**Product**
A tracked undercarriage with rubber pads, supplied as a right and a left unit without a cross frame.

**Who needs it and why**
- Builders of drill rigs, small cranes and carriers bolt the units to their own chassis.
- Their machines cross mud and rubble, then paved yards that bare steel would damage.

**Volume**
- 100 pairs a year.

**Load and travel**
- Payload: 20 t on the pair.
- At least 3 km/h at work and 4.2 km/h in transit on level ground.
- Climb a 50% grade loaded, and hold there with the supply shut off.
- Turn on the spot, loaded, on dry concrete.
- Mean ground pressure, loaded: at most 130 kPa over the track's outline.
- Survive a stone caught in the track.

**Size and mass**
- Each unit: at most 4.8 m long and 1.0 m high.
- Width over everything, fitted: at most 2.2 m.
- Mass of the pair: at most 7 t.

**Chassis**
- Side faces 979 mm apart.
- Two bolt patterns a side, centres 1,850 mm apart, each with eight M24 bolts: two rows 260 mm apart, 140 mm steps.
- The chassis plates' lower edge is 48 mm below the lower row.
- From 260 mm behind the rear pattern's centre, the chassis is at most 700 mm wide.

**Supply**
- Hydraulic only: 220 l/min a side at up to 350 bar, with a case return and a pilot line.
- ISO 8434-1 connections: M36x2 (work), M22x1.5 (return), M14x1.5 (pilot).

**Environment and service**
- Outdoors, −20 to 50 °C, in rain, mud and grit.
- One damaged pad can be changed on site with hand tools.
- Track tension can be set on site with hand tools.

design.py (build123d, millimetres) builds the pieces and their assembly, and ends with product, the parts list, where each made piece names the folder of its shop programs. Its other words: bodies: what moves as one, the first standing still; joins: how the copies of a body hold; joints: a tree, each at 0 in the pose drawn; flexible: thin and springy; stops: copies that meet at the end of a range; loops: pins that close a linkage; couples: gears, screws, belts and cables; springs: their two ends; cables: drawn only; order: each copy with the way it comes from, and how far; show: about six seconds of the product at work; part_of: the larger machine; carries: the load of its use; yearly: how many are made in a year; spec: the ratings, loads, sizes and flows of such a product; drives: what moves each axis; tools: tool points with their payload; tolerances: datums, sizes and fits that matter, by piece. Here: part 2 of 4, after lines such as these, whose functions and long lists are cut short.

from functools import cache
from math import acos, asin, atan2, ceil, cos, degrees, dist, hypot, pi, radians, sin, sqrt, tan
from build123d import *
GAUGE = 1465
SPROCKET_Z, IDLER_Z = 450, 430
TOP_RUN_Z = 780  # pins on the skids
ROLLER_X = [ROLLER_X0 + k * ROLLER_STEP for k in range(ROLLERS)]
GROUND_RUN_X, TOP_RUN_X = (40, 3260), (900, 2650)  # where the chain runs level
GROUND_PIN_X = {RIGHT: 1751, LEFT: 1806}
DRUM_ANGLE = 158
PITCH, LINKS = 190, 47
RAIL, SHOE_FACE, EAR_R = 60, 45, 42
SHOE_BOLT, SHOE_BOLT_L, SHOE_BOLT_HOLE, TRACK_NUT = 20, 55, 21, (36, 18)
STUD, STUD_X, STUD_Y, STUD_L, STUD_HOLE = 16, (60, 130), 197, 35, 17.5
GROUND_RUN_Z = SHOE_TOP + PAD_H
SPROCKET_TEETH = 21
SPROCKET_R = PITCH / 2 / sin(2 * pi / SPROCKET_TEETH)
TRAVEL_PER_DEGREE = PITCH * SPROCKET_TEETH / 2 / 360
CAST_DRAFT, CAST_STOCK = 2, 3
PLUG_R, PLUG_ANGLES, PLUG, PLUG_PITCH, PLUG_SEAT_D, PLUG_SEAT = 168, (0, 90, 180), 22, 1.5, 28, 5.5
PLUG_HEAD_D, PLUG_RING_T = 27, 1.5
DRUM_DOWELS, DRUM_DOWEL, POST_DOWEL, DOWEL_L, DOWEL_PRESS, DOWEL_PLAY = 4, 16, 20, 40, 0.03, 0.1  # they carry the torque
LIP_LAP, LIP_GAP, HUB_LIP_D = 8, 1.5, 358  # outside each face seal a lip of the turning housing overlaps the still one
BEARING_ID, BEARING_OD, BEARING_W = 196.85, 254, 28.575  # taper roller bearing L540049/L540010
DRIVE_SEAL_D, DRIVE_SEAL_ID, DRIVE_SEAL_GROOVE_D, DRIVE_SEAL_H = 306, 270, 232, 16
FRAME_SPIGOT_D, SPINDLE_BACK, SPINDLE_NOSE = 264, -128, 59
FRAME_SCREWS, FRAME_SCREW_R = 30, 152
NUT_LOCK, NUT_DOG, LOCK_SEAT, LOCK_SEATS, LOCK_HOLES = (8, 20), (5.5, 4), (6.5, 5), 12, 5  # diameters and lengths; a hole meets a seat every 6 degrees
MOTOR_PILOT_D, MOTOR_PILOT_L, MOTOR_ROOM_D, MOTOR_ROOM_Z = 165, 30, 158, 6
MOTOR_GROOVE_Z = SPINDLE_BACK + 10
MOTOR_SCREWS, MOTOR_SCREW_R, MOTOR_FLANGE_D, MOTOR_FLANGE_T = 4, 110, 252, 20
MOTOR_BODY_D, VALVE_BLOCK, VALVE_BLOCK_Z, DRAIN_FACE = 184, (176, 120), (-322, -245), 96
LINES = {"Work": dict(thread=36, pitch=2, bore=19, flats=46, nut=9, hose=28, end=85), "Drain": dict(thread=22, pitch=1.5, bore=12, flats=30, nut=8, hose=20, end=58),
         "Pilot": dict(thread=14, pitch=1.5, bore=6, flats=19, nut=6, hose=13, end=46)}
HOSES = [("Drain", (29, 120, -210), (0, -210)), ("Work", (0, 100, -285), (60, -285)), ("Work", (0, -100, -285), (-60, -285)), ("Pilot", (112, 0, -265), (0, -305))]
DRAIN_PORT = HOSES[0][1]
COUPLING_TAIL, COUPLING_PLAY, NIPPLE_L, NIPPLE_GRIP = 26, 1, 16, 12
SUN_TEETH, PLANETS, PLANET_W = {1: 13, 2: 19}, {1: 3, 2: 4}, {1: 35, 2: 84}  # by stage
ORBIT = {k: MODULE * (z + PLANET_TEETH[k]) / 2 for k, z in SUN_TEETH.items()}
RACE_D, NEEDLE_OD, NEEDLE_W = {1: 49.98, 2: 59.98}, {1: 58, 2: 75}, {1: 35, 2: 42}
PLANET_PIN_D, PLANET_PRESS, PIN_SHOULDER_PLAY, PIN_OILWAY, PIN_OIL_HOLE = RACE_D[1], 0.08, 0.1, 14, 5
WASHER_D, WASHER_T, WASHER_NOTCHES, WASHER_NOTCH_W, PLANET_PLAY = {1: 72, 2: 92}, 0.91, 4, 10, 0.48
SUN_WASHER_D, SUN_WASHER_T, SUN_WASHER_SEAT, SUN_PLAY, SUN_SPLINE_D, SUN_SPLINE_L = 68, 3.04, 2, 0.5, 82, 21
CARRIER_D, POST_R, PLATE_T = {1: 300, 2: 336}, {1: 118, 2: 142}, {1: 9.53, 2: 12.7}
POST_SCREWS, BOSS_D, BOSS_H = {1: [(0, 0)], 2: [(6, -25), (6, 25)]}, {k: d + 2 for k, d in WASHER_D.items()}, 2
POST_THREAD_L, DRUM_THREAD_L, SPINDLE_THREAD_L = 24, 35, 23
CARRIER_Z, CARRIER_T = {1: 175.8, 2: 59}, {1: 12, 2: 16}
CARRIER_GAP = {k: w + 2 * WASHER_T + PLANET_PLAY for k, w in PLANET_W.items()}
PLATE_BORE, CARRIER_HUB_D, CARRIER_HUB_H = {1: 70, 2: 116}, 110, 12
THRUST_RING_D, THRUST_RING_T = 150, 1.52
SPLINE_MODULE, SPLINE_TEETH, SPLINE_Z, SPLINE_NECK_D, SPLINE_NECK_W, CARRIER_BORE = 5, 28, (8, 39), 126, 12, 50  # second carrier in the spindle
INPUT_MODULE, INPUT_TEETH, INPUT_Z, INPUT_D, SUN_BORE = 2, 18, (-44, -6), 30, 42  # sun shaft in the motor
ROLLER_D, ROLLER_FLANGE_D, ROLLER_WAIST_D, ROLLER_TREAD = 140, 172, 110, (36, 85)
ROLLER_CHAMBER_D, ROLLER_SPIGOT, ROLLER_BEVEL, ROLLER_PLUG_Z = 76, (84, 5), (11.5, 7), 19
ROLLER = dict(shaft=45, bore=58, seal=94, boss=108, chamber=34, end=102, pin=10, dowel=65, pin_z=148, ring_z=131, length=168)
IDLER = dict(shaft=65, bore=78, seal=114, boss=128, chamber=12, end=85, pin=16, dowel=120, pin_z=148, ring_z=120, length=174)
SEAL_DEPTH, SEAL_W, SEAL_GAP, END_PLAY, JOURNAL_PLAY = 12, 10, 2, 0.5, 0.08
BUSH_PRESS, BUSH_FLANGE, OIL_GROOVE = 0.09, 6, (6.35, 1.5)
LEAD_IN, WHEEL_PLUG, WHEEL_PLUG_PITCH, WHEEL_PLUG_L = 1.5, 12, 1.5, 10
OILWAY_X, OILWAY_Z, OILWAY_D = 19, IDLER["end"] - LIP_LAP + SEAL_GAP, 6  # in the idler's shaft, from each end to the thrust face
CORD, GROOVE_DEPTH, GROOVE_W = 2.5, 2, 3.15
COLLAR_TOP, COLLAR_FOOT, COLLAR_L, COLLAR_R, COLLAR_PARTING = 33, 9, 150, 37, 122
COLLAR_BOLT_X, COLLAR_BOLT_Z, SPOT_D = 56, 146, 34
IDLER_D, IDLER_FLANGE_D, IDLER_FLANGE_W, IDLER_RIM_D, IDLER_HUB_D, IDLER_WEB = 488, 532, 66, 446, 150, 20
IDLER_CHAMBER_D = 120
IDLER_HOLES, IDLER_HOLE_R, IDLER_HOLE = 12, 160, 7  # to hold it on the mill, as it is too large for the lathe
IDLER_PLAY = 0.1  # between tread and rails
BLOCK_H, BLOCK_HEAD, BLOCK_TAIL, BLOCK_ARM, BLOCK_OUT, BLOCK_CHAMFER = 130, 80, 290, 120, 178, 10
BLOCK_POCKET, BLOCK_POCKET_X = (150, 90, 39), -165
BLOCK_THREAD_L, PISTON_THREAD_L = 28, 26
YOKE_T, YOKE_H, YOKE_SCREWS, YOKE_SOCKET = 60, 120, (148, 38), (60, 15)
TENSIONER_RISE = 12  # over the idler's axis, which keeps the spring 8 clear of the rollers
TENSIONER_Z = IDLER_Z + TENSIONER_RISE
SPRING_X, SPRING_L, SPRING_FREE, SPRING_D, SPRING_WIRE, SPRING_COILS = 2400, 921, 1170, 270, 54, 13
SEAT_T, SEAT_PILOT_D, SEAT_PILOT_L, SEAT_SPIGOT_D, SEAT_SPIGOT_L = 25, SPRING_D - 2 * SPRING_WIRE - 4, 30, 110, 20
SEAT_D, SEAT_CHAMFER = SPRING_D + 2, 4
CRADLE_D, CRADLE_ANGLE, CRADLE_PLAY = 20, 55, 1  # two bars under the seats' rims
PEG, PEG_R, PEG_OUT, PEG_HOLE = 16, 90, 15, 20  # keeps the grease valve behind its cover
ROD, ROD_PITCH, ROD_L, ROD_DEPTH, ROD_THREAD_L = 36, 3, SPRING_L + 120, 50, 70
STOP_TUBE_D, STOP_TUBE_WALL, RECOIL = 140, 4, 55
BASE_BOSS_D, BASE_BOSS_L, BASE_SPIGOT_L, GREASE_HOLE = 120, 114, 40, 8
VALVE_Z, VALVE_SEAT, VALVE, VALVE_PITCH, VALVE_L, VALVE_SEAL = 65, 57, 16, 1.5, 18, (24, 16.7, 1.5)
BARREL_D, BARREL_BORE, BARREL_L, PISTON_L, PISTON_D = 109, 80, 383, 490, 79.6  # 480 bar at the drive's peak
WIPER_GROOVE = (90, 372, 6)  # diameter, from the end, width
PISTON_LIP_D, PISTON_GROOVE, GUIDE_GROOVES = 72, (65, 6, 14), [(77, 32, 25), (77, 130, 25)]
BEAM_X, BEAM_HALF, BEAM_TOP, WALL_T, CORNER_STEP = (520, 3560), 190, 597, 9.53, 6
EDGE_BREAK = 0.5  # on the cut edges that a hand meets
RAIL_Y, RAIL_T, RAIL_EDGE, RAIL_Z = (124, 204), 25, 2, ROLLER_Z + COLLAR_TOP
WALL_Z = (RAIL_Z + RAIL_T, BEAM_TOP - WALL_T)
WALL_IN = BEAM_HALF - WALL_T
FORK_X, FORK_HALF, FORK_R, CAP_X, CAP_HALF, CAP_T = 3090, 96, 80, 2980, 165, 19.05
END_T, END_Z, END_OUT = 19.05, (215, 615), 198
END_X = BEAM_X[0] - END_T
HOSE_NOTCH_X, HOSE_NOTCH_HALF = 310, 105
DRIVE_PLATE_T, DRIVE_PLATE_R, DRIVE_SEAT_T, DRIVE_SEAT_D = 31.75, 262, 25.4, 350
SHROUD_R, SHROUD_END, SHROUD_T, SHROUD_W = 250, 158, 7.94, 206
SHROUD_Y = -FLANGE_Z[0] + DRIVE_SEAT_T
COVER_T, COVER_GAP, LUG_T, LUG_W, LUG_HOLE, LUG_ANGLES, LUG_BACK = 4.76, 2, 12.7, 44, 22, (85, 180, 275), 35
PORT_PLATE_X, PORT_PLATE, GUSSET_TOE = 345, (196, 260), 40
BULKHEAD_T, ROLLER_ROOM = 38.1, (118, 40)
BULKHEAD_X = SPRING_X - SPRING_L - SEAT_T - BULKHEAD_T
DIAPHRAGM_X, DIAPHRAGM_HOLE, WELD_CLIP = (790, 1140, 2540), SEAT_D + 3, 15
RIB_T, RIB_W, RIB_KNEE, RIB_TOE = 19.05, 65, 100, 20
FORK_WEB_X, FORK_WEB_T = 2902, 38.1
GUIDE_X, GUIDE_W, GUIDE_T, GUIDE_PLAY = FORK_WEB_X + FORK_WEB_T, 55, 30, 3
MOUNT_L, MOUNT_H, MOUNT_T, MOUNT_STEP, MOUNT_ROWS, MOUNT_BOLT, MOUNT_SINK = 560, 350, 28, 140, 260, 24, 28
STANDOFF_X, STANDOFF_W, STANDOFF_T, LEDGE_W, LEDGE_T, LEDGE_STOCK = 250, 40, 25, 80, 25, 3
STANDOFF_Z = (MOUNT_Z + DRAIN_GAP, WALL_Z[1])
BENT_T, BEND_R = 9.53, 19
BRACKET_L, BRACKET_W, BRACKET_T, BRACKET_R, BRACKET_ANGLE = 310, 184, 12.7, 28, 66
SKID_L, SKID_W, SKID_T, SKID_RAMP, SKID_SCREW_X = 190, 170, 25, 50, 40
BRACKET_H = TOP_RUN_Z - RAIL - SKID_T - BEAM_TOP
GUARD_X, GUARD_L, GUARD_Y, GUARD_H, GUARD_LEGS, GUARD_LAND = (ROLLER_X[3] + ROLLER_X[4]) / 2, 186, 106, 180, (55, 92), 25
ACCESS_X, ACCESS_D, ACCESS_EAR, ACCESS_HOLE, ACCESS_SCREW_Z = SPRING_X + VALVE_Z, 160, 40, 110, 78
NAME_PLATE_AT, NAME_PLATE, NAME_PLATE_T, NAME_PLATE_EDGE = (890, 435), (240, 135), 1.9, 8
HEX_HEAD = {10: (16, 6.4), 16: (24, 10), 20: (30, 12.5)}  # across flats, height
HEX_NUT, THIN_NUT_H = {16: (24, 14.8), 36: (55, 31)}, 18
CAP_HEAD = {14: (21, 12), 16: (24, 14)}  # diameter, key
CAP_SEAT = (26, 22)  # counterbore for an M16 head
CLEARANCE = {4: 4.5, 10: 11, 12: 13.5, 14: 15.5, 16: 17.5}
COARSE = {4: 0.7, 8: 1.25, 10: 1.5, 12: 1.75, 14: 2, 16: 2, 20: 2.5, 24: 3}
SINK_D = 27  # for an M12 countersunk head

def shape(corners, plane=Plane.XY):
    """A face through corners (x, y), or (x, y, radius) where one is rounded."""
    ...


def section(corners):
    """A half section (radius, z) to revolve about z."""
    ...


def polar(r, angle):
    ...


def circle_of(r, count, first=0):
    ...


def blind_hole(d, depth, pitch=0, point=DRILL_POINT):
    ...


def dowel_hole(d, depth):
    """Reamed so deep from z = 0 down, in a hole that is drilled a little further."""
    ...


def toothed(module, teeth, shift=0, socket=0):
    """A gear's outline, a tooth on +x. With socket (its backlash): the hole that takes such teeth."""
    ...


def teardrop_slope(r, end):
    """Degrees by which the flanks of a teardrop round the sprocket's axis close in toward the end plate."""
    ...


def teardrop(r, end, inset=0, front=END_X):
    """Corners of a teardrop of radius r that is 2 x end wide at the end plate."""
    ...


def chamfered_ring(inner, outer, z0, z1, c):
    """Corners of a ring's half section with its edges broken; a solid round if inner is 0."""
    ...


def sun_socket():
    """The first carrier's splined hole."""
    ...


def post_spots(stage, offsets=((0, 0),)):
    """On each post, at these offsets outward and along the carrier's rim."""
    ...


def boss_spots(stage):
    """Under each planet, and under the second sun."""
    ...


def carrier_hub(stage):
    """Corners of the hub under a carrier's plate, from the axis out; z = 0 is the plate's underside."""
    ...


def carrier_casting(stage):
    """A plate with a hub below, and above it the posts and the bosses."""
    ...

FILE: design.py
def make_carrier(stage):
    t, top, hub, r = CARRIER_T[stage], CARRIER_T[stage] + CARRIER_GAP[stage], carrier_hub(stage), CARRIER_D[stage] / 2
    with BuildPart() as carrier:
        add(carrier_casting(stage))
        split(bisect_by=Plane.XY.offset(top), keep=Keep.BOTTOM)
        revolve(section([(0, top), (hub[0][0], top), *hub, (r + 1, 0), (r + 1, -r), (0, -r)]), mode=Mode.SUBTRACT)
        with BuildSketch(Plane.XY.offset(t)):
            with Locations(boss_spots(stage)):
                Circle(BOSS_D[stage] / 2 + 1)
        extrude(amount=CAST_STOCK, mode=Mode.SUBTRACT)
        with BuildSketch():
            with PolarLocations(ORBIT[stage], PLANETS[stage]):
                Circle((PLANET_PIN_D - PLANET_PRESS) / 2)
        extrude(amount=t, mode=Mode.SUBTRACT)
        with Locations([(x, y, top) for x, y in post_spots(stage, POST_SCREWS[stage])]):
            add(blind_hole(12, POST_THREAD_L, COARSE[12]), mode=Mode.SUBTRACT)
        if stage == 1:
            extrude(sun_socket(), top, both=True, mode=Mode.SUBTRACT)
        else:
            with BuildSketch(Plane.XY.offset(hub[0][1])):
                Circle(r)
                add(toothed(SPLINE_MODULE, SPLINE_TEETH), mode=Mode.SUBTRACT)
            extrude(amount=hub[4][1] - hub[0][1], mode=Mode.SUBTRACT)
            with Locations([(x, y, top) for x, y in post_spots(stage)]):
                add(dowel_hole(POST_DOWEL - DOWEL_PRESS, DOWEL_L - PLATE_T[stage] + 2), mode=Mode.SUBTRACT)
            with BuildSketch(Plane.XY.offset(t)):
                Circle(SUN_WASHER_D / 2 + 0.25)
            extrude(amount=-SUN_WASHER_SEAT, mode=Mode.SUBTRACT)
    return carrier.part


def make_first_carrier():
    return make_carrier(1)


def make_second_carrier():
    return make_carrier(2)


def make_carrier_plate(stage):
    with BuildPart() as plate:
        add(make_flat_ring(CARRIER_D[stage], PLATE_BORE[stage], PLATE_T[stage]))
        with PolarLocations(ORBIT[stage], PLANETS[stage]):
            Hole((PLANET_PIN_D - PLANET_PRESS) / 2)
        with Locations([(x, y, PLATE_T[stage]) for x, y in post_spots(stage, POST_SCREWS[stage])]):
            CounterSinkHole(CLEARANCE[12] / 2, SINK_D / 2, counter_sink_angle=90)
        if stage == 2:
            with Locations(post_spots(stage)):
                Hole((POST_DOWEL - DOWEL_PRESS) / 2)
    return plate.part


def make_first_carrier_plate():
    return make_carrier_plate(1)


def make_second_carrier_plate():
    return make_carrier_plate(2)


def planet_pin_section(stage):
    """The second stage's race is larger than its ends, so that carrier and plate shut the pin in."""
    z0, z1, race, r = CARRIER_T[stage], CARRIER_T[stage] + CARRIER_GAP[stage], RACE_D[stage] / 2, PLANET_PIN_D / 2
    corners = chamfered_ring(PIN_OILWAY / 2 * (stage == 2), r, 0.3, z1 + PLATE_T[stage] - 0.3, 1)
    step = [(r, z0), (race - 0.6, z0), (race, z0 + 0.6), (race, z1 - PIN_SHOULDER_PLAY - 0.6), (race - 0.6, z1 - PIN_SHOULDER_PLAY), (r, z1 - PIN_SHOULDER_PLAY)]
    return corners[:2] + step * (stage == 2) + corners[2:]


def make_first_planet_pin():
    with BuildPart() as pin:
        revolve(section(planet_pin_section(1)))
    return pin.part


def make_second_planet_pin():
    """Oil that the first carrier throws runs in at its end, and out between the two cages."""
    with BuildPart() as pin:
        revolve(section(planet_pin_section(2)))
        with Locations(Pos(0, 0, CARRIER_T[2] + CARRIER_GAP[2] / 2) * Rot(0, 90, 0)):
            Hole(PIN_OIL_HOLE / 2)
    return pin.part


def make_flat_ring(outer, inner, t):
    with BuildPart() as ring:
        with BuildSketch():
            Circle(outer / 2)
            Circle(inner / 2, mode=Mode.SUBTRACT)
        extrude(amount=t)
    return ring.part


def make_planet_washer(stage):
    """Its notches let oil through to the ends of the needles."""
    with BuildPart() as washer:
        add(make_flat_ring(WASHER_D[stage], round(RACE_D[stage]) + 0.5, WASHER_T))
        with BuildSketch():
            with PolarLocations(WASHER_D[stage] / 2, WASHER_NOTCHES):
                SlotOverall(WASHER_D[stage] - (NEEDLE_OD[stage] + round(RACE_D[stage])) / 2, WASHER_NOTCH_W)
        extrude(amount=WASHER_T, mode=Mode.SUBTRACT)
    return washer.part


def make_first_planet_washer():
    return make_planet_washer(1)


def make_second_planet_washer():
    return make_planet_washer(2)


def make_sun_washer():
    return make_flat_ring(SUN_WASHER_D, SUN_BORE + 2, SUN_WASHER_T)


def make_thrust_ring():
    return make_flat_ring(THRUST_RING_D, CARRIER_HUB_D + 0.6, THRUST_RING_T)


def make_needle_cage(stage):
    return make_flat_ring(NEEDLE_OD[stage] - 0.06, RACE_D[stage], NEEDLE_W[stage])


def make_bearing_cone():
    """With its rollers; its back face at z = 0."""
    with BuildPart() as cone:
        revolve(section([(BEARING_ID / 2, 0), (109, 0), (109, 2), (122, 4), (116, 26), (105, 27.5), (BEARING_ID / 2, 27.5)]))
    return cone.part


def make_bearing_cup():
    with BuildPart() as cup:
        revolve(section([(BEARING_OD / 2, 7), (BEARING_OD / 2, BEARING_W), (116.05, BEARING_W), (116.05, 26), (121.25, 7)]))
    return cup.part


def make_face_seal_half(outer, inner, height):
    """A lapped iron ring in its rubber toric; it runs on its twin at z = 0. The rubber is drawn as the seat squeezes it."""
    ring = (outer + inner) / 4
    with BuildPart() as half:
        revolve(section([(inner / 2 + 2, 0), (outer / 2 - 2, 0), (outer / 2 - 2, 2.5), (ring, 4), (outer / 2, 7), (outer / 2, height), (inner / 2, height), (inner / 2, 3)]))
    return half.part


def make_drive_seal():
    return make_face_seal_half(DRIVE_SEAL_D, DRIVE_SEAL_ID, DRIVE_SEAL_H)


def nipple(line):
    """A threaded stub for a hose's nut; its end is at z = 0."""
    r, bore = LINES[line]["thread"] / 2, LINES[line]["bore"] / 2
    return Solid.revolve(section([(bore, -NIPPLE_L), (r, -NIPPLE_L), (r, -1), (r - 1, 0), (bore, 0)]), 360, Axis.Z)


def elbow(line, height):
    """Stands on y = 0, with its nipple pointing along x at that height."""
    side = LINES[line]["thread"] + 4
    with BuildPart() as body:
        Box(side, height + side / 2, side, align=(Align.CENTER, Align.MIN, Align.CENTER))
        with Locations(Pos(elbow_reach(line), height) * Rot(0, 90, 0)):
            add(nipple(line))
    return body.part


def elbow_reach(line):
    return LINES[line]["thread"] / 2 + 2 + NIPPLE_L


def drain_ports():
    """The motor's two case drains, on +y and -y, with z pointing out."""
    return [Rot(0, 0, turn) * Pos(0, DRAIN_FACE, DRAIN_PORT[2]) * Rot(-90, 0, 0) for turn in (0, 180)]


def make_drain_elbow():
    """Its stud is locked in whichever direction it is turned."""
    with BuildPart() as fitting:
        add(elbow("Drain", DRAIN_PORT[1] - DRAIN_FACE))
        with BuildSketch(Plane.XZ):
            Circle(PLUG / 2)
            Circle(LINES["Drain"]["bore"] / 2, mode=Mode.SUBTRACT)
        extrude(amount=NIPPLE_GRIP)
    return fitting.part


def make_motor_housing():
    """Axial piston motor with its brake housing, valve block, relief valves and hose adapters."""
    pilot, flange, (z0, z1), r, (length, height) = MOTOR_PILOT_D / 2 - 0.04, SPINDLE_BACK - MOTOR_FLANGE_T, VALVE_BLOCK_Z, MOTOR_BODY_D / 2, VALVE_BLOCK
    groove = [(pilot, MOTOR_GROOVE_Z), (pilot - GROOVE_DEPTH, MOTOR_GROOVE_Z), (pilot - GROOVE_DEPTH, MOTOR_GROOVE_Z + GROOVE_W), (pilot, MOTOR_GROOVE_Z + GROOVE_W)]
    with BuildPart() as motor:
        revolve(section([(0, z1), (r, z1), (r, flange), (MOTOR_FLANGE_D / 2, flange), (MOTOR_FLANGE_D / 2, SPINDLE_BACK), (pilot, SPINDLE_BACK), *groove,
                         (pilot, SPINDLE_BACK + 24), (75, SPINDLE_BACK + 28), (75, -44), (55, -19), (30.05, -19), (30.05, -98), (66, -98), (66, -214), (30.05, -214), (30.05, -235), (0, -235)]))
        with BuildSketch(Plane.XY.offset(z0)):
            RectangleRounded(length, height, 12)
        extrude(amount=z1 - z0)
        with BuildSketch(Plane.YZ):
            with Locations((-22, (z0 + z1) / 2), (22, (z0 + z1) / 2)):
                RegularPolygon(15, 6, major_radius=False, rotation=30)
        extrude(amount=-length / 2 - 25)
        for line, (x, y, z), _ in HOSES[1:]:
            if y:
                with Locations(Pos(x - elbow_reach(line), 0, z) * Rot(180 * (y < 0), 0, 0) * Pos(0, height / 2)):
                    add(elbow(line, abs(y) - height / 2))
            else:
                with Locations(Pos(x, y, z) * Rot(0, 90, 0)):
                    add(Pos(0, 0, length / 2 - x) * make_hexagon(LINES[line]["flats"], x - NIPPLE_L - length / 2) + nipple(line))
        with Locations(drain_ports()):
            Cylinder(20, 10, align=(Align.CENTER, Align.CENTER, Align.MAX))
            Cylinder(PLUG / 2, NIPPLE_L, align=(Align.CENTER, Align.CENTER, Align.MAX), mode=Mode.SUBTRACT)
            Hole(LINES["Drain"]["bore"] / 2, DRAIN_FACE / 2)
        with Locations([(x, y, flange) for x, y in circle_of(MOTOR_SCREW_R, MOTOR_SCREWS, 45)]):
            Hole(CLEARANCE[16] / 2, MOTOR_FLANGE_T)
    return motor.part


def make_motor_shaft():
    """With its cylinder block, and a splined socket for the sun shaft."""
    with BuildPart() as rotor:
        revolve(section([(0, -234.9), (30, -234.9), (30, -213), (64, -213), (64, -98.1), (30, -98.1), (30, INPUT_Z[1]), (0, INPUT_Z[1])]))
        extrude(Plane.XY.offset(INPUT_Z[0] - 0.5) * toothed(INPUT_MODULE, INPUT_TEETH, socket=0.1), 50, mode=Mode.SUBTRACT)
    return rotor.part


# ---- Rollers and idler
def wheel_face(wheel):
    """The floor of the recess in a wheel's end, inside its lip."""
    return wheel["end"] - LIP_LAP


def wheel_mouth(wheel):
    """Corners of a wheel's end from the bush's bore outward: the seat of flange and seal, and the lip."""
    face, bore, seal, lip = wheel_face(wheel), wheel["bore"] / 2, wheel["seal"] / 2, wheel["boss"] / 2 + LIP_GAP
    floor = face - SEAL_DEPTH
    return [(bore, floor - 0.8), (bore + 0.8, floor), (seal, floor), (seal, face - LEAD_IN), (seal + LEAD_IN, face), (lip, face), (lip, wheel["end"])]


def make_wheel_shaft(wheel):
    r, end, root, z = (wheel["shaft"] - JOURNAL_PLAY) / 2, wheel["length"], wheel["shaft"] / 2 - GROOVE_DEPTH, wheel["ring_z"]
    half = [(r, z - GROOVE_W / 2), (root, z - GROOVE_W / 2), (root, z + GROOVE_W / 2), (r, z + GROOVE_W / 2), (r, end - 3), (r - 1.5, end), (0, end)]
    with BuildPart() as shaft:
        revolve(section([*half, *[(x, -z) for x, z in half[::-1]]]))
        with Locations([Pos(0, 0, way * wheel["pin_z"]) * Rot(90, 0, 0) for way in (1, -1)]):
            Hole((wheel["pin"] - DOWEL_PRESS) / 2, wheel["shaft"])
    return shaft.part


def wheel_bush_section(wheel):
    inner, outer, flange = (wheel["shaft"] + BUSH_PRESS) / 2, (wheel["bore"] + BUSH_PRESS) / 2, wheel["bore"] / 2 + BUSH_FLANGE
    z0, z1, z2 = wheel["chamber"], wheel_face(wheel) - SEAL_DEPTH, wheel_face(wheel) + SEAL_GAP - END_PLAY / 2
    return [(inner + 0.5, z0), (outer - 0.6, z0), (outer, z0 + 2), (outer, z1), (flange, z1), (flange, z2), (inner + 2, z2), (inner, z2 - 2), (inner, z0 + 0.5)]


def make_wheel_bush(wheel):
    """Its flange, backed by the wheel, takes the side thrust on the collar or block. Two grooves lead oil from the chamber along
    the bore and over the flange to the seal. The bore closes to the shaft's nominal size as it is pressed in."""
    corners, (width, depth) = wheel_bush_section(wheel), OIL_GROOVE
    with BuildPart() as bush:
        revolve(section(corners))
        Box(wheel["shaft"] + 2 * depth, width, 2 * wheel["end"], mode=Mode.SUBTRACT)
        with Locations((0, 0, max(z for _, z in corners))):
            Box(wheel["seal"], width, 2 * depth, mode=Mode.SUBTRACT)
    return bush.part


def make_wheel_seal(wheel):
    return make_face_seal_half(wheel["seal"], wheel["seal"] - 2 * SEAL_W, SEAL_DEPTH + SEAL_GAP / 2)


def make_roller_shaft():
    return make_wheel_shaft(ROLLER)


def make_idler_shaft():
    """Oil goes in at one end, and through the bushes' grooves and the chamber, until it runs out at the other."""
    r, end = IDLER["shaft"] / 2, IDLER["length"]
    with BuildPart() as shaft:
        add(make_wheel_shaft(IDLER))
        for turn in (Rot(), Rot(180, 0, 0)):
            with Locations(turn * Pos(OILWAY_X, 0, end)):
                add(blind_hole(WHEEL_PLUG, WHEEL_PLUG_L + 4, WHEEL_PLUG_PITCH), mode=Mode.SUBTRACT)
                add(blind_hole(WHEEL_PLUG - WHEEL_PLUG_PITCH, end - OILWAY_Z + OILWAY_D), mode=Mode.SUBTRACT)
            with Locations(turn * Pos(r, 0, OILWAY_Z) * Rot(0, 90, 0)):
                add(blind_hole(OILWAY_D, r - OILWAY_X), mode=Mode.SUBTRACT)
    return shaft.part


def end_seat(wheel):
    """The half section of what is cut from a collar or block: the seal's groove, the thrust face inside it, and the shaft's bore."""
    face, seal, nose, bore = wheel_face(wheel) + SEAL_GAP, wheel["seal"] / 2, wheel["bore"] / 2 + BUSH_FLANGE, wheel["shaft"] / 2
    floor, back = face + SEAL_DEPTH, 2 * wheel["length"]
    return section([(0, face - 1), (seal + LEAD_IN + 1, face - 1), (seal, face + LEAD_IN), (seal, floor), (nose, floor), (nose, face), (bore + LEAD_IN, face),
                    (bore, face + LEAD_IN), (bore, back), (0, back)])


def make_roller_bush():
    return make_wheel_bush(ROLLER)


def make_idler_bush():
    return make_wheel_bush(IDLER)


def roller_section(spigot):
    """Of the half with the spigot, or of that with its socket."""
    waist, tread, flange, chamber, (z0, z1), end = ROLLER_WAIST_D / 2, ROLLER_D / 2, ROLLER_FLANGE_D / 2, ROLLER_CHAMBER_D / 2, ROLLER_TREAD, ROLLER["end"]
    r, h = (ROLLER_SPIGOT[0] - JOURNAL_PLAY * spigot) / 2, ROLLER_SPIGOT[1]
    joint = [(chamber, -h), (r - 1, -h), (r, 1 - h), (r, 0)] if spigot else [(chamber, h + 0.5), (r, h + 0.5), (r, 0)]
    return [*joint, (waist - ROLLER_BEVEL[0], 0), (waist, ROLLER_BEVEL[1]), (waist, z0 - 8), (tread, z0), (tread, z1), (flange, z1 + 6), (flange, end - 2), (flange - 2, end),
            *wheel_mouth(ROLLER)[::-1], (ROLLER["bore"] / 2, ROLLER["chamber"]), (chamber, ROLLER["chamber"] - 3)]


def make_roller_half(spigot=False):
    """The two halves centre each other round the oil chamber; the spigot backs the weld, which goes through the wall."""
    with BuildPart() as half:
        revolve(section(roller_section(spigot)))
        with BuildSketch(Plane.YZ):
            with Locations((0, ROLLER_PLUG_Z)):
                Circle(WHEEL_PLUG / 2)
        extrude(amount=ROLLER_WAIST_D, mode=Mode.SUBTRACT)
    return half.part


def make_roller_spigot_half():
    return make_roller_half(True)


@cache
def collar_casting():
    top, foot, half, parting = COLLAR_TOP + CAST_STOCK, COLLAR_FOOT - 2, COLLAR_L / 2, Plane.XY.offset(COLLAR_PARTING)
    with BuildPart() as casting:
        extrude(shape([(half, top, 4), (-half, top, 4), (-half, foot, 4), (-COLLAR_R, foot, 4), (-COLLAR_R, -COLLAR_R, COLLAR_R), (COLLAR_R, -COLLAR_R, COLLAR_R),
                       (COLLAR_R, foot, 4), (half, foot, 4)], parting), ROLLER["length"] - COLLAR_PARTING, taper=1.5)
        with BuildSketch(parting):
            Circle(ROLLER["boss"] / 2)
        extrude(amount=wheel_face(ROLLER) + SEAL_GAP - CAST_STOCK - COLLAR_PARTING, taper=CAST_DRAFT)
    return casting.part


def make_roller_collar():
    """Holds the shaft's end and the still half of the seal; its flat top (y) bolts under the rail."""
    face = wheel_face(ROLLER) + SEAL_GAP
    with BuildPart() as collar:
        add(collar_casting())
        split(bisect_by=Plane.XY.offset(face))
        with Locations((0, COLLAR_TOP, COLLAR_PARTING)):
            Box(2 * COLLAR_L, COLLAR_L, COLLAR_L, align=(Align.CENTER, Align.MIN, Align.MIN), mode=Mode.SUBTRACT)
        revolve(end_seat(ROLLER), mode=Mode.SUBTRACT)
        with Locations([Pos(way * COLLAR_BOLT_X, COLLAR_FOOT - 20, COLLAR_BOLT_Z) * Rot(90, 0, 0) for way in (1, -1)]):
            CounterBoreHole(CLEARANCE[16] / 2, SPOT_D / 2, 20, COLLAR_L)
        with Locations(Pos(0, 0, ROLLER["pin_z"]) * Rot(90, 0, 0)):
            Hole(ROLLER["pin"] / 2, COLLAR_L)
    return collar.part


@cache
def idler_casting():
    lean, s, hub = tan(radians(CAST_DRAFT)), 2, IDLER["end"] + CAST_STOCK
    web, flange, tread = IDLER_WEB / 2, IDLER_FLANGE_W / 2, IDLER_D / 2 + s
    half = [(IDLER_FLANGE_D / 2 - flange * lean, flange - 4, 6), (tread + 1, flange, 2), (tread, hub), (IDLER_RIM_D / 2, hub), (IDLER_RIM_D / 2 - 12, web, 14),
            (IDLER_HUB_D / 2 + 8, web, 14), (IDLER_HUB_D / 2, hub), (0, hub)]
    with BuildPart() as casting:
        revolve(section([(IDLER_FLANGE_D / 2, 0), *half, *[(c[0], -c[1], *c[2:]) for c in half[::-1]]]))
    return casting.part


def idler_core():
    """Leaves the oil chamber as cast, and stock in the bore; its prints stand out at both ends."""
    cored, hub, room, chamber = IDLER["bore"] / 2 - 4, IDLER["end"] + CAST_STOCK, IDLER_CHAMBER_D / 2, IDLER["chamber"]
    half = [(room, chamber - 1, 6), (cored, chamber), (cored, hub), (cored - 3, hub + 30), (0, hub + 30)]
    return section([*half, *[(c[0], -c[1], *c[2:]) for c in half[::-1]]])


def make_idler():
    """The middle flange runs between the links; the rails run on the two treads."""
    tread, far = IDLER_D / 2, IDLER_D
    half = [*wheel_mouth(IDLER), (tread, IDLER["end"]), (tread, IDLER_FLANGE_W / 2), (far, IDLER_FLANGE_W / 2), (far, far), (0, far)]
    with BuildPart() as idler:
        add(idler_casting())
        revolve(idler_core(), mode=Mode.SUBTRACT)
        revolve(section([*half, *[(r, -z) for r, z in half[::-1]]]), mode=Mode.SUBTRACT)
        with PolarLocations(IDLER_HOLE_R, IDLER_HOLES):
            Hole(IDLER_HOLE / 2)
    return idler.part


def make_slide_block():
    """Carries one end of the idler's shaft between the guide bars; its arm reaches back to the yoke. Its chamfers clear the bars' welds."""
    face, (length, width, depth) = IDLER["end"] + SEAL_GAP, BLOCK_POCKET
    with BuildPart() as block:
        extrude(shape([(BLOCK_HEAD, face), (BLOCK_HEAD, BLOCK_OUT), (-BLOCK_TAIL, BLOCK_OUT), (-BLOCK_TAIL, BLOCK_ARM), (-BLOCK_HEAD, BLOCK_ARM), (-BLOCK_HEAD, face)], Plane.XZ),
                BLOCK_H / 2, both=True)
        chamfer(block.edges().filter_by(Axis.X).group_by(Axis.Z)[-1], BLOCK_CHAMFER)
        with BuildSketch(Plane.XY.offset(face)):
            Circle(IDLER["boss"] / 2)
        extrude(amount=-LIP_LAP)
        with BuildSketch(Plane.XY.offset(BLOCK_ARM)):
            with Locations((BLOCK_POCKET_X, 0)):
                SlotOverall(length, width)
        extrude(amount=depth, mode=Mode.SUBTRACT)
        revolve(end_seat(IDLER), mode=Mode.SUBTRACT)
        with Locations(Pos(0, 0, IDLER["pin_z"]) * Rot(90, 0, 0)):
            Hole(IDLER["pin"] / 2, BLOCK_H)
        with Locations([Pos(-BLOCK_TAIL, way * YOKE_SCREWS[1], YOKE_SCREWS[0]) * Rot(0, -90, 0) for way in (1, -1)]):
            add(blind_hole(16, BLOCK_THREAD_L, COARSE[16]), mode=Mode.SUBTRACT)
    return block.part


def make_yoke():
    """z runs forward from its back, where the piston's nose sits; x is across, y up."""
    with BuildPart() as yoke:
        with BuildSketch():
            Rectangle(2 * BLOCK_OUT - 8, YOKE_H)
        extrude(amount=YOKE_T)
        with Locations((0, TENSIONER_RISE)):
            Hole(YOKE_SOCKET[0] / 2, YOKE_SOCKET[1])
        with Locations(Rot(180, 0, 0)):
            with GridLocations(2 * YOKE_SCREWS[0], 2 * YOKE_SCREWS[1], 2, 2):
                CounterBoreHole(CLEARANCE[16] / 2, CAP_SEAT[0] / 2, CAP_SEAT[1], YOKE_T)
        with Locations((0, TENSIONER_RISE, YOKE_T)):
            CounterBoreHole(CLEARANCE[16] / 2, CAP_SEAT[0] / 2, CAP_SEAT[1], YOKE_T)
    return yoke.part


# ---- Tensioner
def make_piston():
    """It rides on two guide bands, clear of the bore."""
    r, lip, nose, (cup, z, width) = PISTON_D / 2, PISTON_LIP_D / 2, YOKE_SOCKET[0] / 2 - 0.1, PISTON_GROOVE
    shoulder, bands = PISTON_L - YOKE_SOCKET[1] - 1, [c for d, z0, w in GUIDE_GROOVES for c in ((r, z0), (d / 2, z0), (d / 2, z0 + w), (r, z0 + w))]
    with BuildPart() as piston:
        revolve(section([(0, 0), (lip - 3, 0), (lip, 3), (lip, z), (cup / 2, z), (cup / 2, z + width), (r, z + width), *bands, (r, shoulder - 1), (r - 1, shoulder), (nose, shoulder),
                         (nose, PISTON_L - 1), (nose - 1, PISTON_L), (0, PISTON_L)]))
        with Locations((0, 0, PISTON_L)):
            add(blind_hole(16, PISTON_THREAD_L, COARSE[16]), mode=Mode.SUBTRACT)
    return piston.part


def make_piston_seal():
    """A U-cup, open toward the grease, with the back-up ring in its heel; its lips are drawn a little into what they press on."""
    inner, outer, length, lip = PISTON_GROOVE[0] / 2, BARREL_BORE / 2, PISTON_GROOVE[2], 0.8
    with BuildPart() as seal:
        revolve(section([(inner, length), (inner, 6), (inner - lip, 1), (inner + 2, 1), ((inner + outer) / 2, 6), (outer - 2, 1), (outer + lip, 1), (outer, 6), (outer, length)]))
    return seal.part


def make_guide_band():
    d, _, width = GUIDE_GROOVES[0]
    return make_flat_ring(BARREL_BORE - JOURNAL_PLAY, d, width - 0.5)


def make_wiper():
    """Its lip scrapes the piston outside the groove."""
    outer, r, width = WIPER_GROOVE[0] / 2, PISTON_D / 2, WIPER_GROOVE[2]
    with BuildPart() as wiper:
        revolve(section([(r + 0.6, 0), (outer, 0), (outer, width), (r + 2.2, width), (r + 0.6, width + 4), (r - 0.3, width + 4), (r + 0.6, width - 1)]))
    return wiper.part


def barrel_mouth():
    """Corners from the open end inward: the lead-in for the piston, and behind the wiper that for its seal."""
    bore, z = BARREL_BORE / 2, WIPER_GROOVE[1]
    return [(bore + 5, BARREL_L), (bore + 2.5, BARREL_L - 3), (bore + 2.5, z), (bore, z - 7.5)]


def make_cylinder_barrel():
    inner, outer, (groove, z, width) = BARREL_BORE / 2, BARREL_D / 2, WIPER_GROOVE
    with BuildPart() as barrel:
        revolve(section([(inner, 1.5), (inner + 1.5, 0), *chamfered_ring(0, outer, 0, BARREL_L, 1.5)[:4], *barrel_mouth()]))
        with Locations((0, 0, z + width / 2)):
            Cylinder(groove / 2, width, mode=Mode.SUBTRACT)
    return barrel.part


def make_cylinder_base():
    """The spring's front seat, and the bottom of the grease cylinder."""
    pilot, r, boss, spigot, top = SEAT_PILOT_D / 2, SEAT_D / 2, BASE_BOSS_D / 2, BARREL_BORE / 2 - 0.1, BASE_BOSS_L + BASE_SPIGOT_L
    with BuildPart() as base:
        revolve(section([(0, -SEAT_PILOT_L), (pilot - 4, -SEAT_PILOT_L), (pilot, 4 - SEAT_PILOT_L), (pilot, 0), *chamfered_ring(0, r, 0, SEAT_T, SEAT_CHAMFER)[:4],
                         (boss + 5, SEAT_T), (boss, SEAT_T + 5), (boss, BASE_BOSS_L), (spigot, BASE_BOSS_L), (spigot, top - 1), (spigot - 1, top), (0, top)]))
        with Locations(Pos(0, 0, -SEAT_PILOT_L) * Rot(180, 0, 0)):
            Hole(ROD / 2, ROD_DEPTH + 4)
            Hole((ROD - ROD_PITCH) / 2, ROD_DEPTH + 4 + 3 * ROD_PITCH)
        with Locations((0, 0, top)):
            add(blind_hole(12, top - VALVE_Z + 6), mode=Mode.SUBTRACT)
        with Locations(Pos(VALVE_SEAT, 0, VALVE_Z) * Rot(0, 90, 0)):
            Cylinder(15, boss, align=(Align.CENTER, Align.CENTER, Align.MIN), mode=Mode.SUBTRACT)
            add(blind_hole(VALVE, VALVE_L + 2, VALVE_PITCH), mode=Mode.SUBTRACT)
            add(blind_hole(GREASE_HOLE, VALVE_SEAT), mode=Mode.SUBTRACT)
    return base.part


def make_rear_seat():
    pilot, r, spigot, bore = SEAT_PILOT_D / 2, SEAT_D / 2, SEAT_SPIGOT_D / 2, ROD / 2 + 0.5
    back = -SEAT_T - SEAT_SPIGOT_L
    with BuildPart() as seat:
        revolve(section([(bore, back), (spigot - 6, back), (spigot, back + 6), (spigot, -SEAT_T), *chamfered_ring(0, r, -SEAT_T, 0, SEAT_CHAMFER)[:4], (pilot, 0),
                         (pilot, SEAT_PILOT_L - 4), (pilot - 4, SEAT_PILOT_L), (bore, SEAT_PILOT_L)]))
        with Locations((PEG_R, 0)):
            Hole((PEG - DOWEL_PRESS) / 2, SEAT_T)
    return seat.part


def make_stop_tube():
    """Guides the long spring from inside, and ends the recoil before the coils close."""
    return make_flat_ring(STOP_TUBE_D, STOP_TUBE_D - 2 * STOP_TUBE_WALL, SPRING_L - 2 * SEAT_PILOT_L - RECOIL)


def make_recoil_spring():
    return make_flat_ring(SPRING_D, SPRING_D - 2 * SPRING_WIRE, SPRING_L)

def make_tie_rod():
    with BuildPart() as rod:
        Cylinder(ROD / 2, ROD_L, align=(Align.CENTER, Align.CENTER, Align.MIN))
    return rod.part


def make_grease_valve():
    """Check valve with a button nipple; one turn lifts it off its seal, and grease bleeds out along the slot in its thread."""
    collar = VALVE_SEAL[0] / 2
    with BuildPart() as valve:
        revolve(section([(0, -VALVE_L), (VALVE / 2, -VALVE_L), (VALVE / 2, 0), (collar, 0), (collar, 4), (9, 4), (9, 46), (4, 48), (4, 53), (7.5, 54), (7.5, 57), (0, 58)]))
        with BuildSketch(Plane.XY.offset(30)):
            RegularPolygon(19 / 2, 6, major_radius=False)
        extrude(amount=14)
        with Locations((VALVE / 2, 0, -VALVE_L / 2)):
            Box(4, 2, VALVE_L, mode=Mode.SUBTRACT)
    return valve.part


def make_valve_seal():
    return make_flat_ring(*VALVE_SEAL)


# ---- Frame
def make_plate(corners, t, holes=(), dressed=False):
    """A flat plate with round holes (x, y, diameter). A dressed one has its outline's edges broken on both faces."""
    with BuildPart() as plate:
        extrude(shape(corners), t)
        if dressed:
            chamfer(plate.edges().filter_by(Plane.XY), EDGE_BREAK)
        for x, y, d in holes:
            with Locations((x, y, 0)):
                Hole(d / 2, 2 * t)
    return plate.part


def rectangle(x0, x1, y0, y1, r=0):
    return [(x0, y0, r), (x1, y0, r), (x1, y1, r), (x0, y1, r)]


def forked(x0, half, r):
    """Corners of a top plate from x0 to the beam's front, with the slot in which the idler turns."""
    x1 = BEAM_X[1]
    return [(x0, -half, r), (x1, -half), (x1, -FORK_HALF), (FORK_X, -FORK_HALF, FORK_R), (FORK_X, FORK_HALF, FORK_R), (x1, FORK_HALF), (x1, half), (x0, half, r)]


def make_top_plate():
    return make_plate(forked(BEAM_X[0], BEAM_HALF - CORNER_STEP, 0), WALL_T, dressed=True)


def make_fork_cap():
    return make_plate(forked(CAP_X, CAP_HALF, 20), CAP_T, dressed=True)


def make_inner_wall():
    return make_plate(rectangle(*BEAM_X, *WALL_Z), WALL_T, dressed=True)


def access_screw_spots(x=ACCESS_X, z=IDLER_Z):
    return [(x, z + way * ACCESS_SCREW_Z) for way in (1, -1)]


def name_plate_spots(x=NAME_PLATE_AT[0], z=NAME_PLATE_AT[1]):
    return [(x + i * (NAME_PLATE[0] / 2 - NAME_PLATE_EDGE), z + j * (NAME_PLATE[1] / 2 - NAME_PLATE_EDGE)) for i in (1, -1) for j in (1, -1)]


def make_outer_wall():
    holes = [(ACCESS_X, IDLER_Z, ACCESS_HOLE), *[(*p, 10) for p in access_screw_spots()], *[(*p, 4) for p in name_plate_spots()]]
    with BuildPart() as wall:
        add(make_plate(rectangle(*BEAM_X, *WALL_Z), WALL_T, holes, dressed=True))
        chamfer(wall.edges().filter_by(GeomType.CIRCLE).group_by(SortBy.RADIUS)[-1], EDGE_BREAK)
    return wall.part


def make_bar(length, w, t):
    with BuildPart() as bar:
        Box(length, w, t)
    return bar.part


def rail_hole_spots():
    return [(x + way * COLLAR_BOLT_X - sum(BEAM_X) / 2, COLLAR_BOLT_Z - sum(RAIL_Y) / 2) for x in ROLLER_X for way in (-1, 1)]


def make_roller_rail():
    with BuildPart() as rail:
        Box(BEAM_X[1] - BEAM_X[0], RAIL_Y[1] - RAIL_Y[0], RAIL_T)
        fillet(rail.edges().filter_by(Axis.X), RAIL_EDGE)
        with Locations(rail_hole_spots()):
            Hole(16 / 2, RAIL_T)
    return rail.part


def make_guide_bar():
    return make_bar(BEAM_X[1] - GUIDE_X, GUIDE_W, GUIDE_T)


def make_ledge():
    """The chassis stands on its land, so that its weight doesn't shear the bolts. y runs inboard."""
    with BuildPart() as ledge:
        Box(MOUNT_L, LEDGE_W, LEDGE_T)
        with Locations((0, STANDOFF_T + MOUNT_T, LEDGE_T / 2)):
            Box(MOUNT_L, LEDGE_W, 2 * LEDGE_STOCK, mode=Mode.SUBTRACT)
    return ledge.part


def make_cradle_bar():
    """The spring pack slides in on two of them, and lies there in line with the piston while the idler is out."""
    with BuildPart() as bar:
        Cylinder(CRADLE_D / 2, DIAPHRAGM_X[-1] - BULKHEAD_X - BULKHEAD_T, align=(Align.CENTER, Align.CENTER, Align.MIN))
    return bar.part


def make_stand_off():
    return make_bar(STANDOFF_Z[1] - STANDOFF_Z[0], STANDOFF_W, STANDOFF_T)


def mount_hole_spots():
    return [((k - 1.5) * MOUNT_STEP, way * MOUNT_ROWS / 2) for way in (1, -1) for k in range(4)]


def make_mounting_plate():
    """The face for the buyer's chassis: eight M24 holes."""
    with BuildPart() as plate:
        add(make_plate(rectangle(-MOUNT_L / 2, MOUNT_L / 2, -MOUNT_H / 2, MOUNT_H / 2, 3), MOUNT_T, dressed=True))
        with Locations([(*p, MOUNT_T) for p in mount_hole_spots()]):
            CounterSinkHole(MOUNT_BOLT / 2, MOUNT_SINK / 2, counter_sink_angle=90)
    return plate.part


def make_end_plate():
    """Closes the beam; x runs inboard, where two fingers close the shroud above and below the hoses' way."""
    tip, low = SHROUD_Y + SHROUD_W, SPROCKET_Z - (END_Z[1] - SPROCKET_Z)
    z0, z1 = SPROCKET_Z - HOSE_NOTCH_HALF, SPROCKET_Z + HOSE_NOTCH_HALF
    return make_plate([(-END_OUT, END_Z[0], 8), (END_OUT, END_Z[0], 8), (END_OUT, low, 10), (tip, low, 4), (tip, z0, 4), (END_OUT, z0, 10), (END_OUT, z1, 10), (tip, z1, 4),
                       (tip, END_Z[1], 4), (0, END_Z[1]), (-END_OUT, BEAM_TOP + 5, 8)], END_T, dressed=True)


def make_drive_plate():
    """The spindle's seat is sunk into it after welding, in one set-up with the mounting plates and ledges."""
    with BuildPart() as plate:
        add(make_plate(teardrop(DRIVE_PLATE_R, END_Z[1] - SPROCKET_Z), DRIVE_PLATE_T, dressed=True))
        with Locations((0, 0, DRIVE_PLATE_T)):
            CounterBoreHole(FRAME_SPIGOT_D / 2, DRIVE_SEAT_D / 2, DRIVE_PLATE_T - DRIVE_SEAT_T)
        with PolarLocations(FRAME_SCREW_R, FRAME_SCREWS):
            Hole(CLEARANCE[16] / 2)
    return plate.part


def make_gusset():
    """Backs the drive plate inside the shroud, from the end plate (x = 0) to the port plate."""
    toe, c = PORT_PLATE_X + WALL_T - END_X, WELD_CLIP
    return make_plate([(0, c), (-c, 0), (toe + c, 0), (toe, c), (toe, GUSSET_TOE), (0, END_OUT - SHROUD_Y)], END_T)


def make_drive_rib():
    """Carries the drive plate's thrust on behind the end plate: its foot stands on the rail short of the first roller, and its knee backs the top plate."""
    (low, high), root = WALL_Z, BEAM_X[0]
    edge, toe = root + RIB_W, root + RIB_W + RIB_KNEE
    return make_plate([(root, low), (edge, low), (edge, high - RIB_TOE - RIB_KNEE), (toe, high - RIB_TOE), (toe, high), (root, high)], RIB_T)


def beam_section(foot):
    """The inside of the beam with its corners clipped, about the tensioner's axis; foot: more corners along the bottom."""
    z0, z1, c = WALL_Z[0] - TENSIONER_Z, WALL_Z[1] - TENSIONER_Z, WELD_CLIP
    return [(WALL_IN - c, z0), (WALL_IN, z0 + c), (WALL_IN, z1 - c), (WALL_IN - c, z1), (c - WALL_IN, z1), (-WALL_IN, z1 - c), (-WALL_IN, z0 + c), (c - WALL_IN, z0), *foot]


def make_bulkhead():
    """Takes the recoil spring's thrust; its foot is raised, so that dirt off the nearest roller falls clear. x runs inboard."""
    (half, rise), z0 = ROLLER_ROOM, WALL_Z[0] - TENSIONER_Z
    return make_plate(beam_section([(-half, z0), (-half, z0 + rise, 22), (half, z0 + rise, 22), (half, z0)]), BULKHEAD_T, [(0, 0, SEAT_SPIGOT_D + 2), (-PEG_R, 0, PEG_HOLE)])


def make_web(t):
    """Its foot is welded to the rails' edges, and ties them together."""
    half, (z0, z1, low) = RAIL_Y[0], (z - TENSIONER_Z for z in (WALL_Z[0], RAIL_Z, END_Z[0]))
    foot = [(half / 3, low, 60), (half, z1), (half, z0, RAIL_EDGE)]
    return make_plate(beam_section([*mirrored(foot), *foot]), t, [(0, 0, DIAPHRAGM_HOLE)])


def make_diaphragm():
    """Keeps the open beam square, and lets the tensioner through."""
    return make_web(WALL_T)


def make_fork_web():
    """The last diaphragm, on which the guide bars end. With 62 kN up and 40 kN across on the idler, its hole sees about 260 MPa and the fork's root 240."""
    return make_web(FORK_WEB_T)


def make_shroud():
    """Rolled round the motor; its straight ends are cut square, and their outer edges meet the end plate."""
    slope = teardrop_slope(SHROUD_R, SHROUD_END)
    outer = teardrop(SHROUD_R, SHROUD_END)
    x, half = END_X - SHROUD_T * sin(radians(slope)), SHROUD_END - SHROUD_T * cos(radians(slope))
    inner = [(x, -half), *teardrop(SHROUD_R, SHROUD_END, SHROUD_T)[2:0:-1], (x, half)]
    with BuildPart() as shroud:
        extrude(shape([*outer, *inner]), SHROUD_W)
        chamfer(shroud.edges().group_by(Axis.Z)[0], EDGE_BREAK)
    return shroud.part


def lug_places():
    """Each lug with its back on the shroud's inside and its x pointing in."""
    inside, slope = SHROUD_R - SHROUD_T, teardrop_slope(SHROUD_R, SHROUD_END)
    x, half = teardrop(SHROUD_R, SHROUD_END, SHROUD_T, END_X - LUG_BACK)[0]
    return [*[Pos(*polar(sqrt(inside ** 2 - LUG_W ** 2 / 4), a)) * Rot(0, 0, a + 180) for a in LUG_ANGLES], *[Pos(x, way * half) * Rot(0, 0, -way * (90 + slope)) for way in (1, -1)]]


def cover_screw_spots():
    return [tuple((place * Pos(LUG_HOLE, 0)).position)[:2] for place in lug_places()]


def make_cover_lug():
    return make_plate([(0, -LUG_W / 2), (LUG_HOLE + 16, -LUG_W / 2 + 6, 12), (LUG_HOLE + 16, LUG_W / 2 - 6, 12), (0, LUG_W / 2)], LUG_T, [(LUG_HOLE, 0, 10)])


def make_motor_cover():
    front = END_X - COVER_GAP
    notch = [(front, -HOSE_NOTCH_HALF, 3), (HOSE_NOTCH_X, -HOSE_NOTCH_HALF, 5), (HOSE_NOTCH_X, HOSE_NOTCH_HALF, 5), (front, HOSE_NOTCH_HALF, 3)]
    return make_plate([*teardrop(SHROUD_R, SHROUD_END, SHROUD_T + COVER_GAP, front), *notch], COVER_T, [(*p, CLEARANCE[10]) for p in cover_screw_spots()], dressed=True)


def port_spots():
    """Of the hose couplings in the port plate; x runs inboard from the drive plate."""
    return [(-z - SHROUD_Y, y) for _, _, (y, z) in HOSES]


def make_port_plate():
    w, h = PORT_PLATE
    return make_plate([(0, -h / 2), (w, -h / 2, 15), (w, h / 2, 15), (0, h / 2)], WALL_T, [(*p, LINES[hose[0]]["thread"] + COUPLING_PLAY) for p, hose in zip(port_spots(), HOSES)])


def make_hose_coupling(line):
    """Goes through the port plate: the motor's hose on its tail, the machine's hose on its nose."""
    size, tail = LINES[line], -WALL_T - COUPLING_TAIL
    r, bore = size["thread"] / 2, size["bore"] / 2
    with BuildPart() as coupling:
        revolve(section([(bore, tail), (r, tail), (r, 28), (r - 2, 30), (bore, 30)]))
        add(make_hexagon(size["flats"], 10, size["bore"]))
    return coupling.part


def make_coupling_nut(line):
    return make_hexagon(LINES[line]["flats"], LINES[line]["nut"], LINES[line]["thread"])


def make_hose_end(line):
    """A swivel nut, whose seat is at z = 0, and the ferrule that is crimped on the hose."""
    size, length = LINES[line], LINES[line]["end"] - NIPPLE_GRIP
    r, bore, ferrule = size["thread"] / 2, size["bore"] / 2, size["hose"] / 2 + 3
    with BuildPart() as end:
        with Locations((0, 0, -NIPPLE_GRIP)):
            add(make_hexagon(size["flats"], NIPPLE_GRIP + 8, size["thread"]))
        revolve(section([(bore, 0), (r, 0), (r, 8), (bore + 3, 8), (bore + 3, 14), (ferrule, 14), (ferrule, length), (bore, length)]))
    return end.part


def bracket_faces():
    """Outer and inner corners of half a skid bracket, foot first."""
    a = radians(BRACKET_ANGLE)
    foot = (BRACKET_L / 2, BRACKET_T * cos(a))
    top = foot[0] - (BRACKET_H - foot[1]) / tan(a)
    return [foot, (top, BRACKET_H, BRACKET_R + BRACKET_T)], [(foot[0] - BRACKET_T * sin(a), 0), (top - BRACKET_T * tan(a / 2), BRACKET_H - BRACKET_T, BRACKET_R)]


def mirrored(corners):
    return [(-c[0], *c[1:]) for c in corners[::-1]]


def make_skid_bracket():
    outer, inner = bracket_faces()
    with BuildPart() as bracket:
        extrude(shape([*outer, *mirrored(outer), *mirrored(inner)[::-1], *inner[::-1]], Plane.XZ), BRACKET_W / 2, both=True)
        with Locations((SKID_SCREW_X, 0, BRACKET_H), (-SKID_SCREW_X, 0, BRACKET_H)):
            Hole(12 / 2, 2 * BRACKET_T)
    return bracket.part


def make_bracket_cheek():
    (foot, _), (x, z, r) = bracket_faces()[1]
    half = [(foot, 0), (x, z, r)]
    return make_plate([*half, *mirrored(half)], BENT_T)


def make_skid():
    """The top run slides over it."""
    ramp = SKID_T * tan(radians(SKID_RAMP))
    with BuildPart() as skid:
        extrude(shape([(SKID_L / 2, 0), (SKID_L / 2 - ramp, SKID_T), (ramp - SKID_L / 2, SKID_T), (-SKID_L / 2, 0)], Plane.XZ), SKID_W / 2, both=True)
        with Locations((SKID_SCREW_X, 0, SKID_T), (-SKID_SCREW_X, 0, SKID_T)):
            CounterSinkHole(CLEARANCE[12] / 2, SINK_D / 2, counter_sink_angle=90)
    return skid.part


def make_chain_guard():
    """Its web (z = 0) stands beside the ends of the track pins and keeps the links under the rollers; its two legs hang from the rail, which lies at y = 0."""
    half, (short, long) = GUARD_L / 2, GUARD_LEGS
    outer, inner = [(half, long), (half, 0, BEND_R + BENT_T)], [(half - BENT_T, BENT_T, BEND_R), (half - BENT_T, long)]
    with BuildPart() as guard:
        extrude(shape([*outer, *mirrored(outer), *mirrored(inner), *inner], Plane.XZ), GUARD_H)
        extrude(shape([(0, -1), (0, long), (-GUARD_LAND, long), (-GUARD_H, short), (-GUARD_H, -1)], Plane.YZ), GUARD_L, both=True, mode=Mode.INTERSECT)
    return guard.part


def make_access_cover():
    """A disc with an ear for each screw."""
    with BuildPart() as cover:
        with BuildSketch():
            Circle(ACCESS_D / 2)
            SlotCenterToCenter(2 * ACCESS_SCREW_Z, ACCESS_EAR, rotation=90)
            offset(amount=ACCESS_EAR / 2)
            offset(amount=-ACCESS_EAR / 2)
            with Locations(access_screw_spots(0, 0)):
                Circle(CLEARANCE[10] / 2, mode=Mode.SUBTRACT)
        extrude(amount=COVER_T)
    return cover.part


def make_name_plate():
    w, h = NAME_PLATE
    return make_plate(rectangle(-w / 2, w / 2, -h / 2, h / 2, 3), NAME_PLATE_T, [(*p, CLEARANCE[4]) for p in name_plate_spots(0, 0)])


# ---- Standard parts: a screw's head stands on z = 0, its shank points down
def shank(d, length, top=0):
    return [(0, -length), (d / 2 - 0.6, -length), (d / 2, 0.6 - length), (d / 2, top)]


def make_hexagon(flats, height, bore=0):
    corner = flats / sqrt(3)
    bevel, face = (corner + 1 - flats / 2) * tan(radians(30)), flats / 2 - 0.01
    with BuildPart() as hexagon:
        with BuildSketch():
            RegularPolygon(corner, 6)
        extrude(amount=height)
        revolve(section([(bore / 2, 0), (corner + 1, 0), (corner + 1, height - bevel), (face, height), (bore / 2, height)]), mode=Mode.INTERSECT)
    return hexagon.part


def make_hex_bolt(d, length):
    with BuildPart() as bolt:
        add(make_hexagon(*HEX_HEAD[d]))
        revolve(section([*shank(d, length), (0, 0)]))
    return bolt.part


def make_nut(d):
    return make_hexagon(*HEX_NUT[d], d)


def make_thin_nut(d):
    return make_hexagon(HEX_NUT[d][0], THIN_NUT_H, d)


def make_track_nut():
    """Square, so that the link's window keeps it from turning."""
    width, height = TRACK_NUT
    with BuildPart() as nut:
        extrude(shape([(-width / 2, 0, 5), (width / 2, 0, 5), (width / 2, height, 2), (-width / 2, height, 2)], Plane.XZ), width / 2, both=True)
        Hole(SHOE_BOLT / 2, height)
    return nut.part


def make_lock_nut():
    flats, height = HEX_NUT[STUD]
    with BuildPart() as nut:
        add(make_nut(STUD))
        revolve(section([(STUD / 2, height), (flats / 2 - 0.7, height), (flats / 2 - 2.4, 19.6), (STUD / 2, 19.6)]))
    return nut.part


def make_socket_screw(corners, key, depth):
    top = max(z for _, z in corners)
    with BuildPart() as screw:
        revolve(section([*corners, (0, top)]))
        with BuildSketch(Plane.XY.offset(top)):
            RegularPolygon(key / 2, 6, major_radius=False)
        extrude(amount=-depth, mode=Mode.SUBTRACT)
    return screw.part


def make_cap_screw(d, length):
    head, key = CAP_HEAD[d]
    return make_socket_screw([*shank(d, length), (head / 2, 0), (head / 2, 0.9 * d), (head / 2 - 0.1 * d, d)], key, 0.55 * d)


def make_countersunk_screw(length):
    return make_socket_screw([*shank(12, length, -7.44), (13.44, 0)], 8, 5)


def make_button_screw():
    return make_socket_screw([*shank(4, 10), (3.8, 0), (3.8, 0.4), (3, 1.5), (1.7, 2.2)], 2.5, 1.4)


def make_set_screw(d, length):
    return make_socket_screw(shank(d, length), d / 2, d / 2)


def make_dog_screw():
    (d, length), (dog, reach) = NUT_LOCK, NUT_DOG
    return make_socket_screw([(0, -length), (dog / 2, -length), (dog / 2, reach - length), *shank(d, length - reach)[1:]], d / 2, d / 2)


def make_oil_plug():
    return make_socket_screw([*shank(PLUG, 12), (PLUG_HEAD_D / 2, 0), (PLUG_HEAD_D / 2, PLUG_SEAT - PLUG_RING_T)], 10, 8)


def make_plug_ring():
    return make_flat_ring(PLUG_HEAD_D, PLUG + 0.3, PLUG_RING_T)


def make_dowel(d, length):
    with BuildPart() as dowel:
        revolve(section(chamfered_ring(0, d / 2, 0, length, d / 10)))
    return dowel.part


def make_o_ring(bore, cord):
    with BuildPart() as ring:
        Torus((bore + cord) / 2, cord / 2)
    return ring.part


# ---- The chain's way round sprocket, skids and idler, in the unit's x and z
def arc(centre, r, first, last):
    steps = ceil(abs(last - first))
    return [(centre[0] + x, centre[1] + z) for x, z in (polar(r, first + (last - first) * k / steps) for k in range(steps + 1))]


def touch(centre, r, spot, way):
    """The angle at which a line from spot touches a circle."""
    return degrees(atan2(spot[1] - centre[1], spot[0] - centre[0]) + way * acos(r / dist(centre, spot)))


def walk(first_x, idler_x):
    """Pins a pitch apart: from the ground run back to the sprocket, forward on top, and down round the idler."""
    sprocket, idler = ((0, SPROCKET_Z), SPROCKET_R), ((idler_x, IDLER_Z), hypot(IDLER_D / 2 + RAIL + IDLER_PLAY, PITCH / 2))
    low, high = [(x, GROUND_RUN_Z) for x in GROUND_RUN_X], [(x, TOP_RUN_Z) for x in TOP_RUN_X]
    way = [(first_x, GROUND_RUN_Z), low[0], *arc(*sprocket, touch(*sprocket, low[0], -1) + 360, touch(*sprocket, high[0], 1)), *high,
           *arc(*idler, touch(*idler, high[1], -1), touch(*idler, low[1], 1)), *low[::-1]]
    pins, k = way[:1], 0
    while len(pins) <= LINKS:
        while dist(way[k + 1], pins[-1]) < PITCH:
            k += 1
        (x0, z0), (x1, z1), (x, z), length = way[k], way[k + 1], pins[-1], dist(way[k], way[k + 1])
        dx, dz = (x1 - x0) / length, (z1 - z0) / length
        run = (x - x0) * dx + (z - z0) * dz + sqrt(PITCH ** 2 - ((x - x0) * dz - (z - z0) * dx) ** 2)
        pins.append((x0 + run * dx, z0 + run * dz))
    return pins


@cache
def chain(side, travel=0):
    """The pins, each link's slope, and where the idler stands when the chain is taut."""
    first_x, idler_x = GROUND_PIN_X[side] - travel, BEAM_X[1] - BLOCK_HEAD
    for _ in range(8):
        pins = walk(first_x, idler_x)
        idler_x -= (pins[-1][0] - first_x) / 2
    return pins[:-1], [degrees(atan2(b[1] - a[1], b[0] - a[0])) for a, b in zip(pins, pins[1:])], idler_x


def wrapped(angle, period=360):
    return (angle + period / 2) % period - period / 2


def drum_angle(side):
    """Where a gap of the sprocket points, so that the bushings lie mid-gap on average over a pitch."""
    rearmost = [(travel, min(chain(side, travel)[0])) for travel in range(0, PITCH, PITCH // 10)]
    offsets = [degrees(atan2(z - SPROCKET_Z, x)) + travel / TRAVEL_PER_DEGREE - DRUM_ANGLE for travel, (x, z) in rearmost]
    step = 360 / SPROCKET_TEETH
    return DRUM_ANGLE + wrapped(offsets[0], step) + sum(wrapped(a - offsets[0], step) for a in offsets) / len(offsets)


# ---- Where each copy lies, what it moves with, and how it goes in
PLACES, WHERE, BODIES = {}, {}, {"ground links": []}
JOINS, JOINTS, STOPS, LOOPS, COUPLES, SPRINGS, CABLES, DRIVES, MOUNTS = ([] for _ in range(9))
X, Y, Z = Vector(1, 0, 0), Vector(0, 1, 0), Vector(0, 0, 1)
FLIP = Rot(180, 0, 0)


def unit(side):
    return Pos(side * GAUGE / 2, 0, 0) * Rot(0, 0, 90)


def axes(side, origin, x, z):
    return unit(side) * Plane(origin, x_dir=x, z_dir=z).location
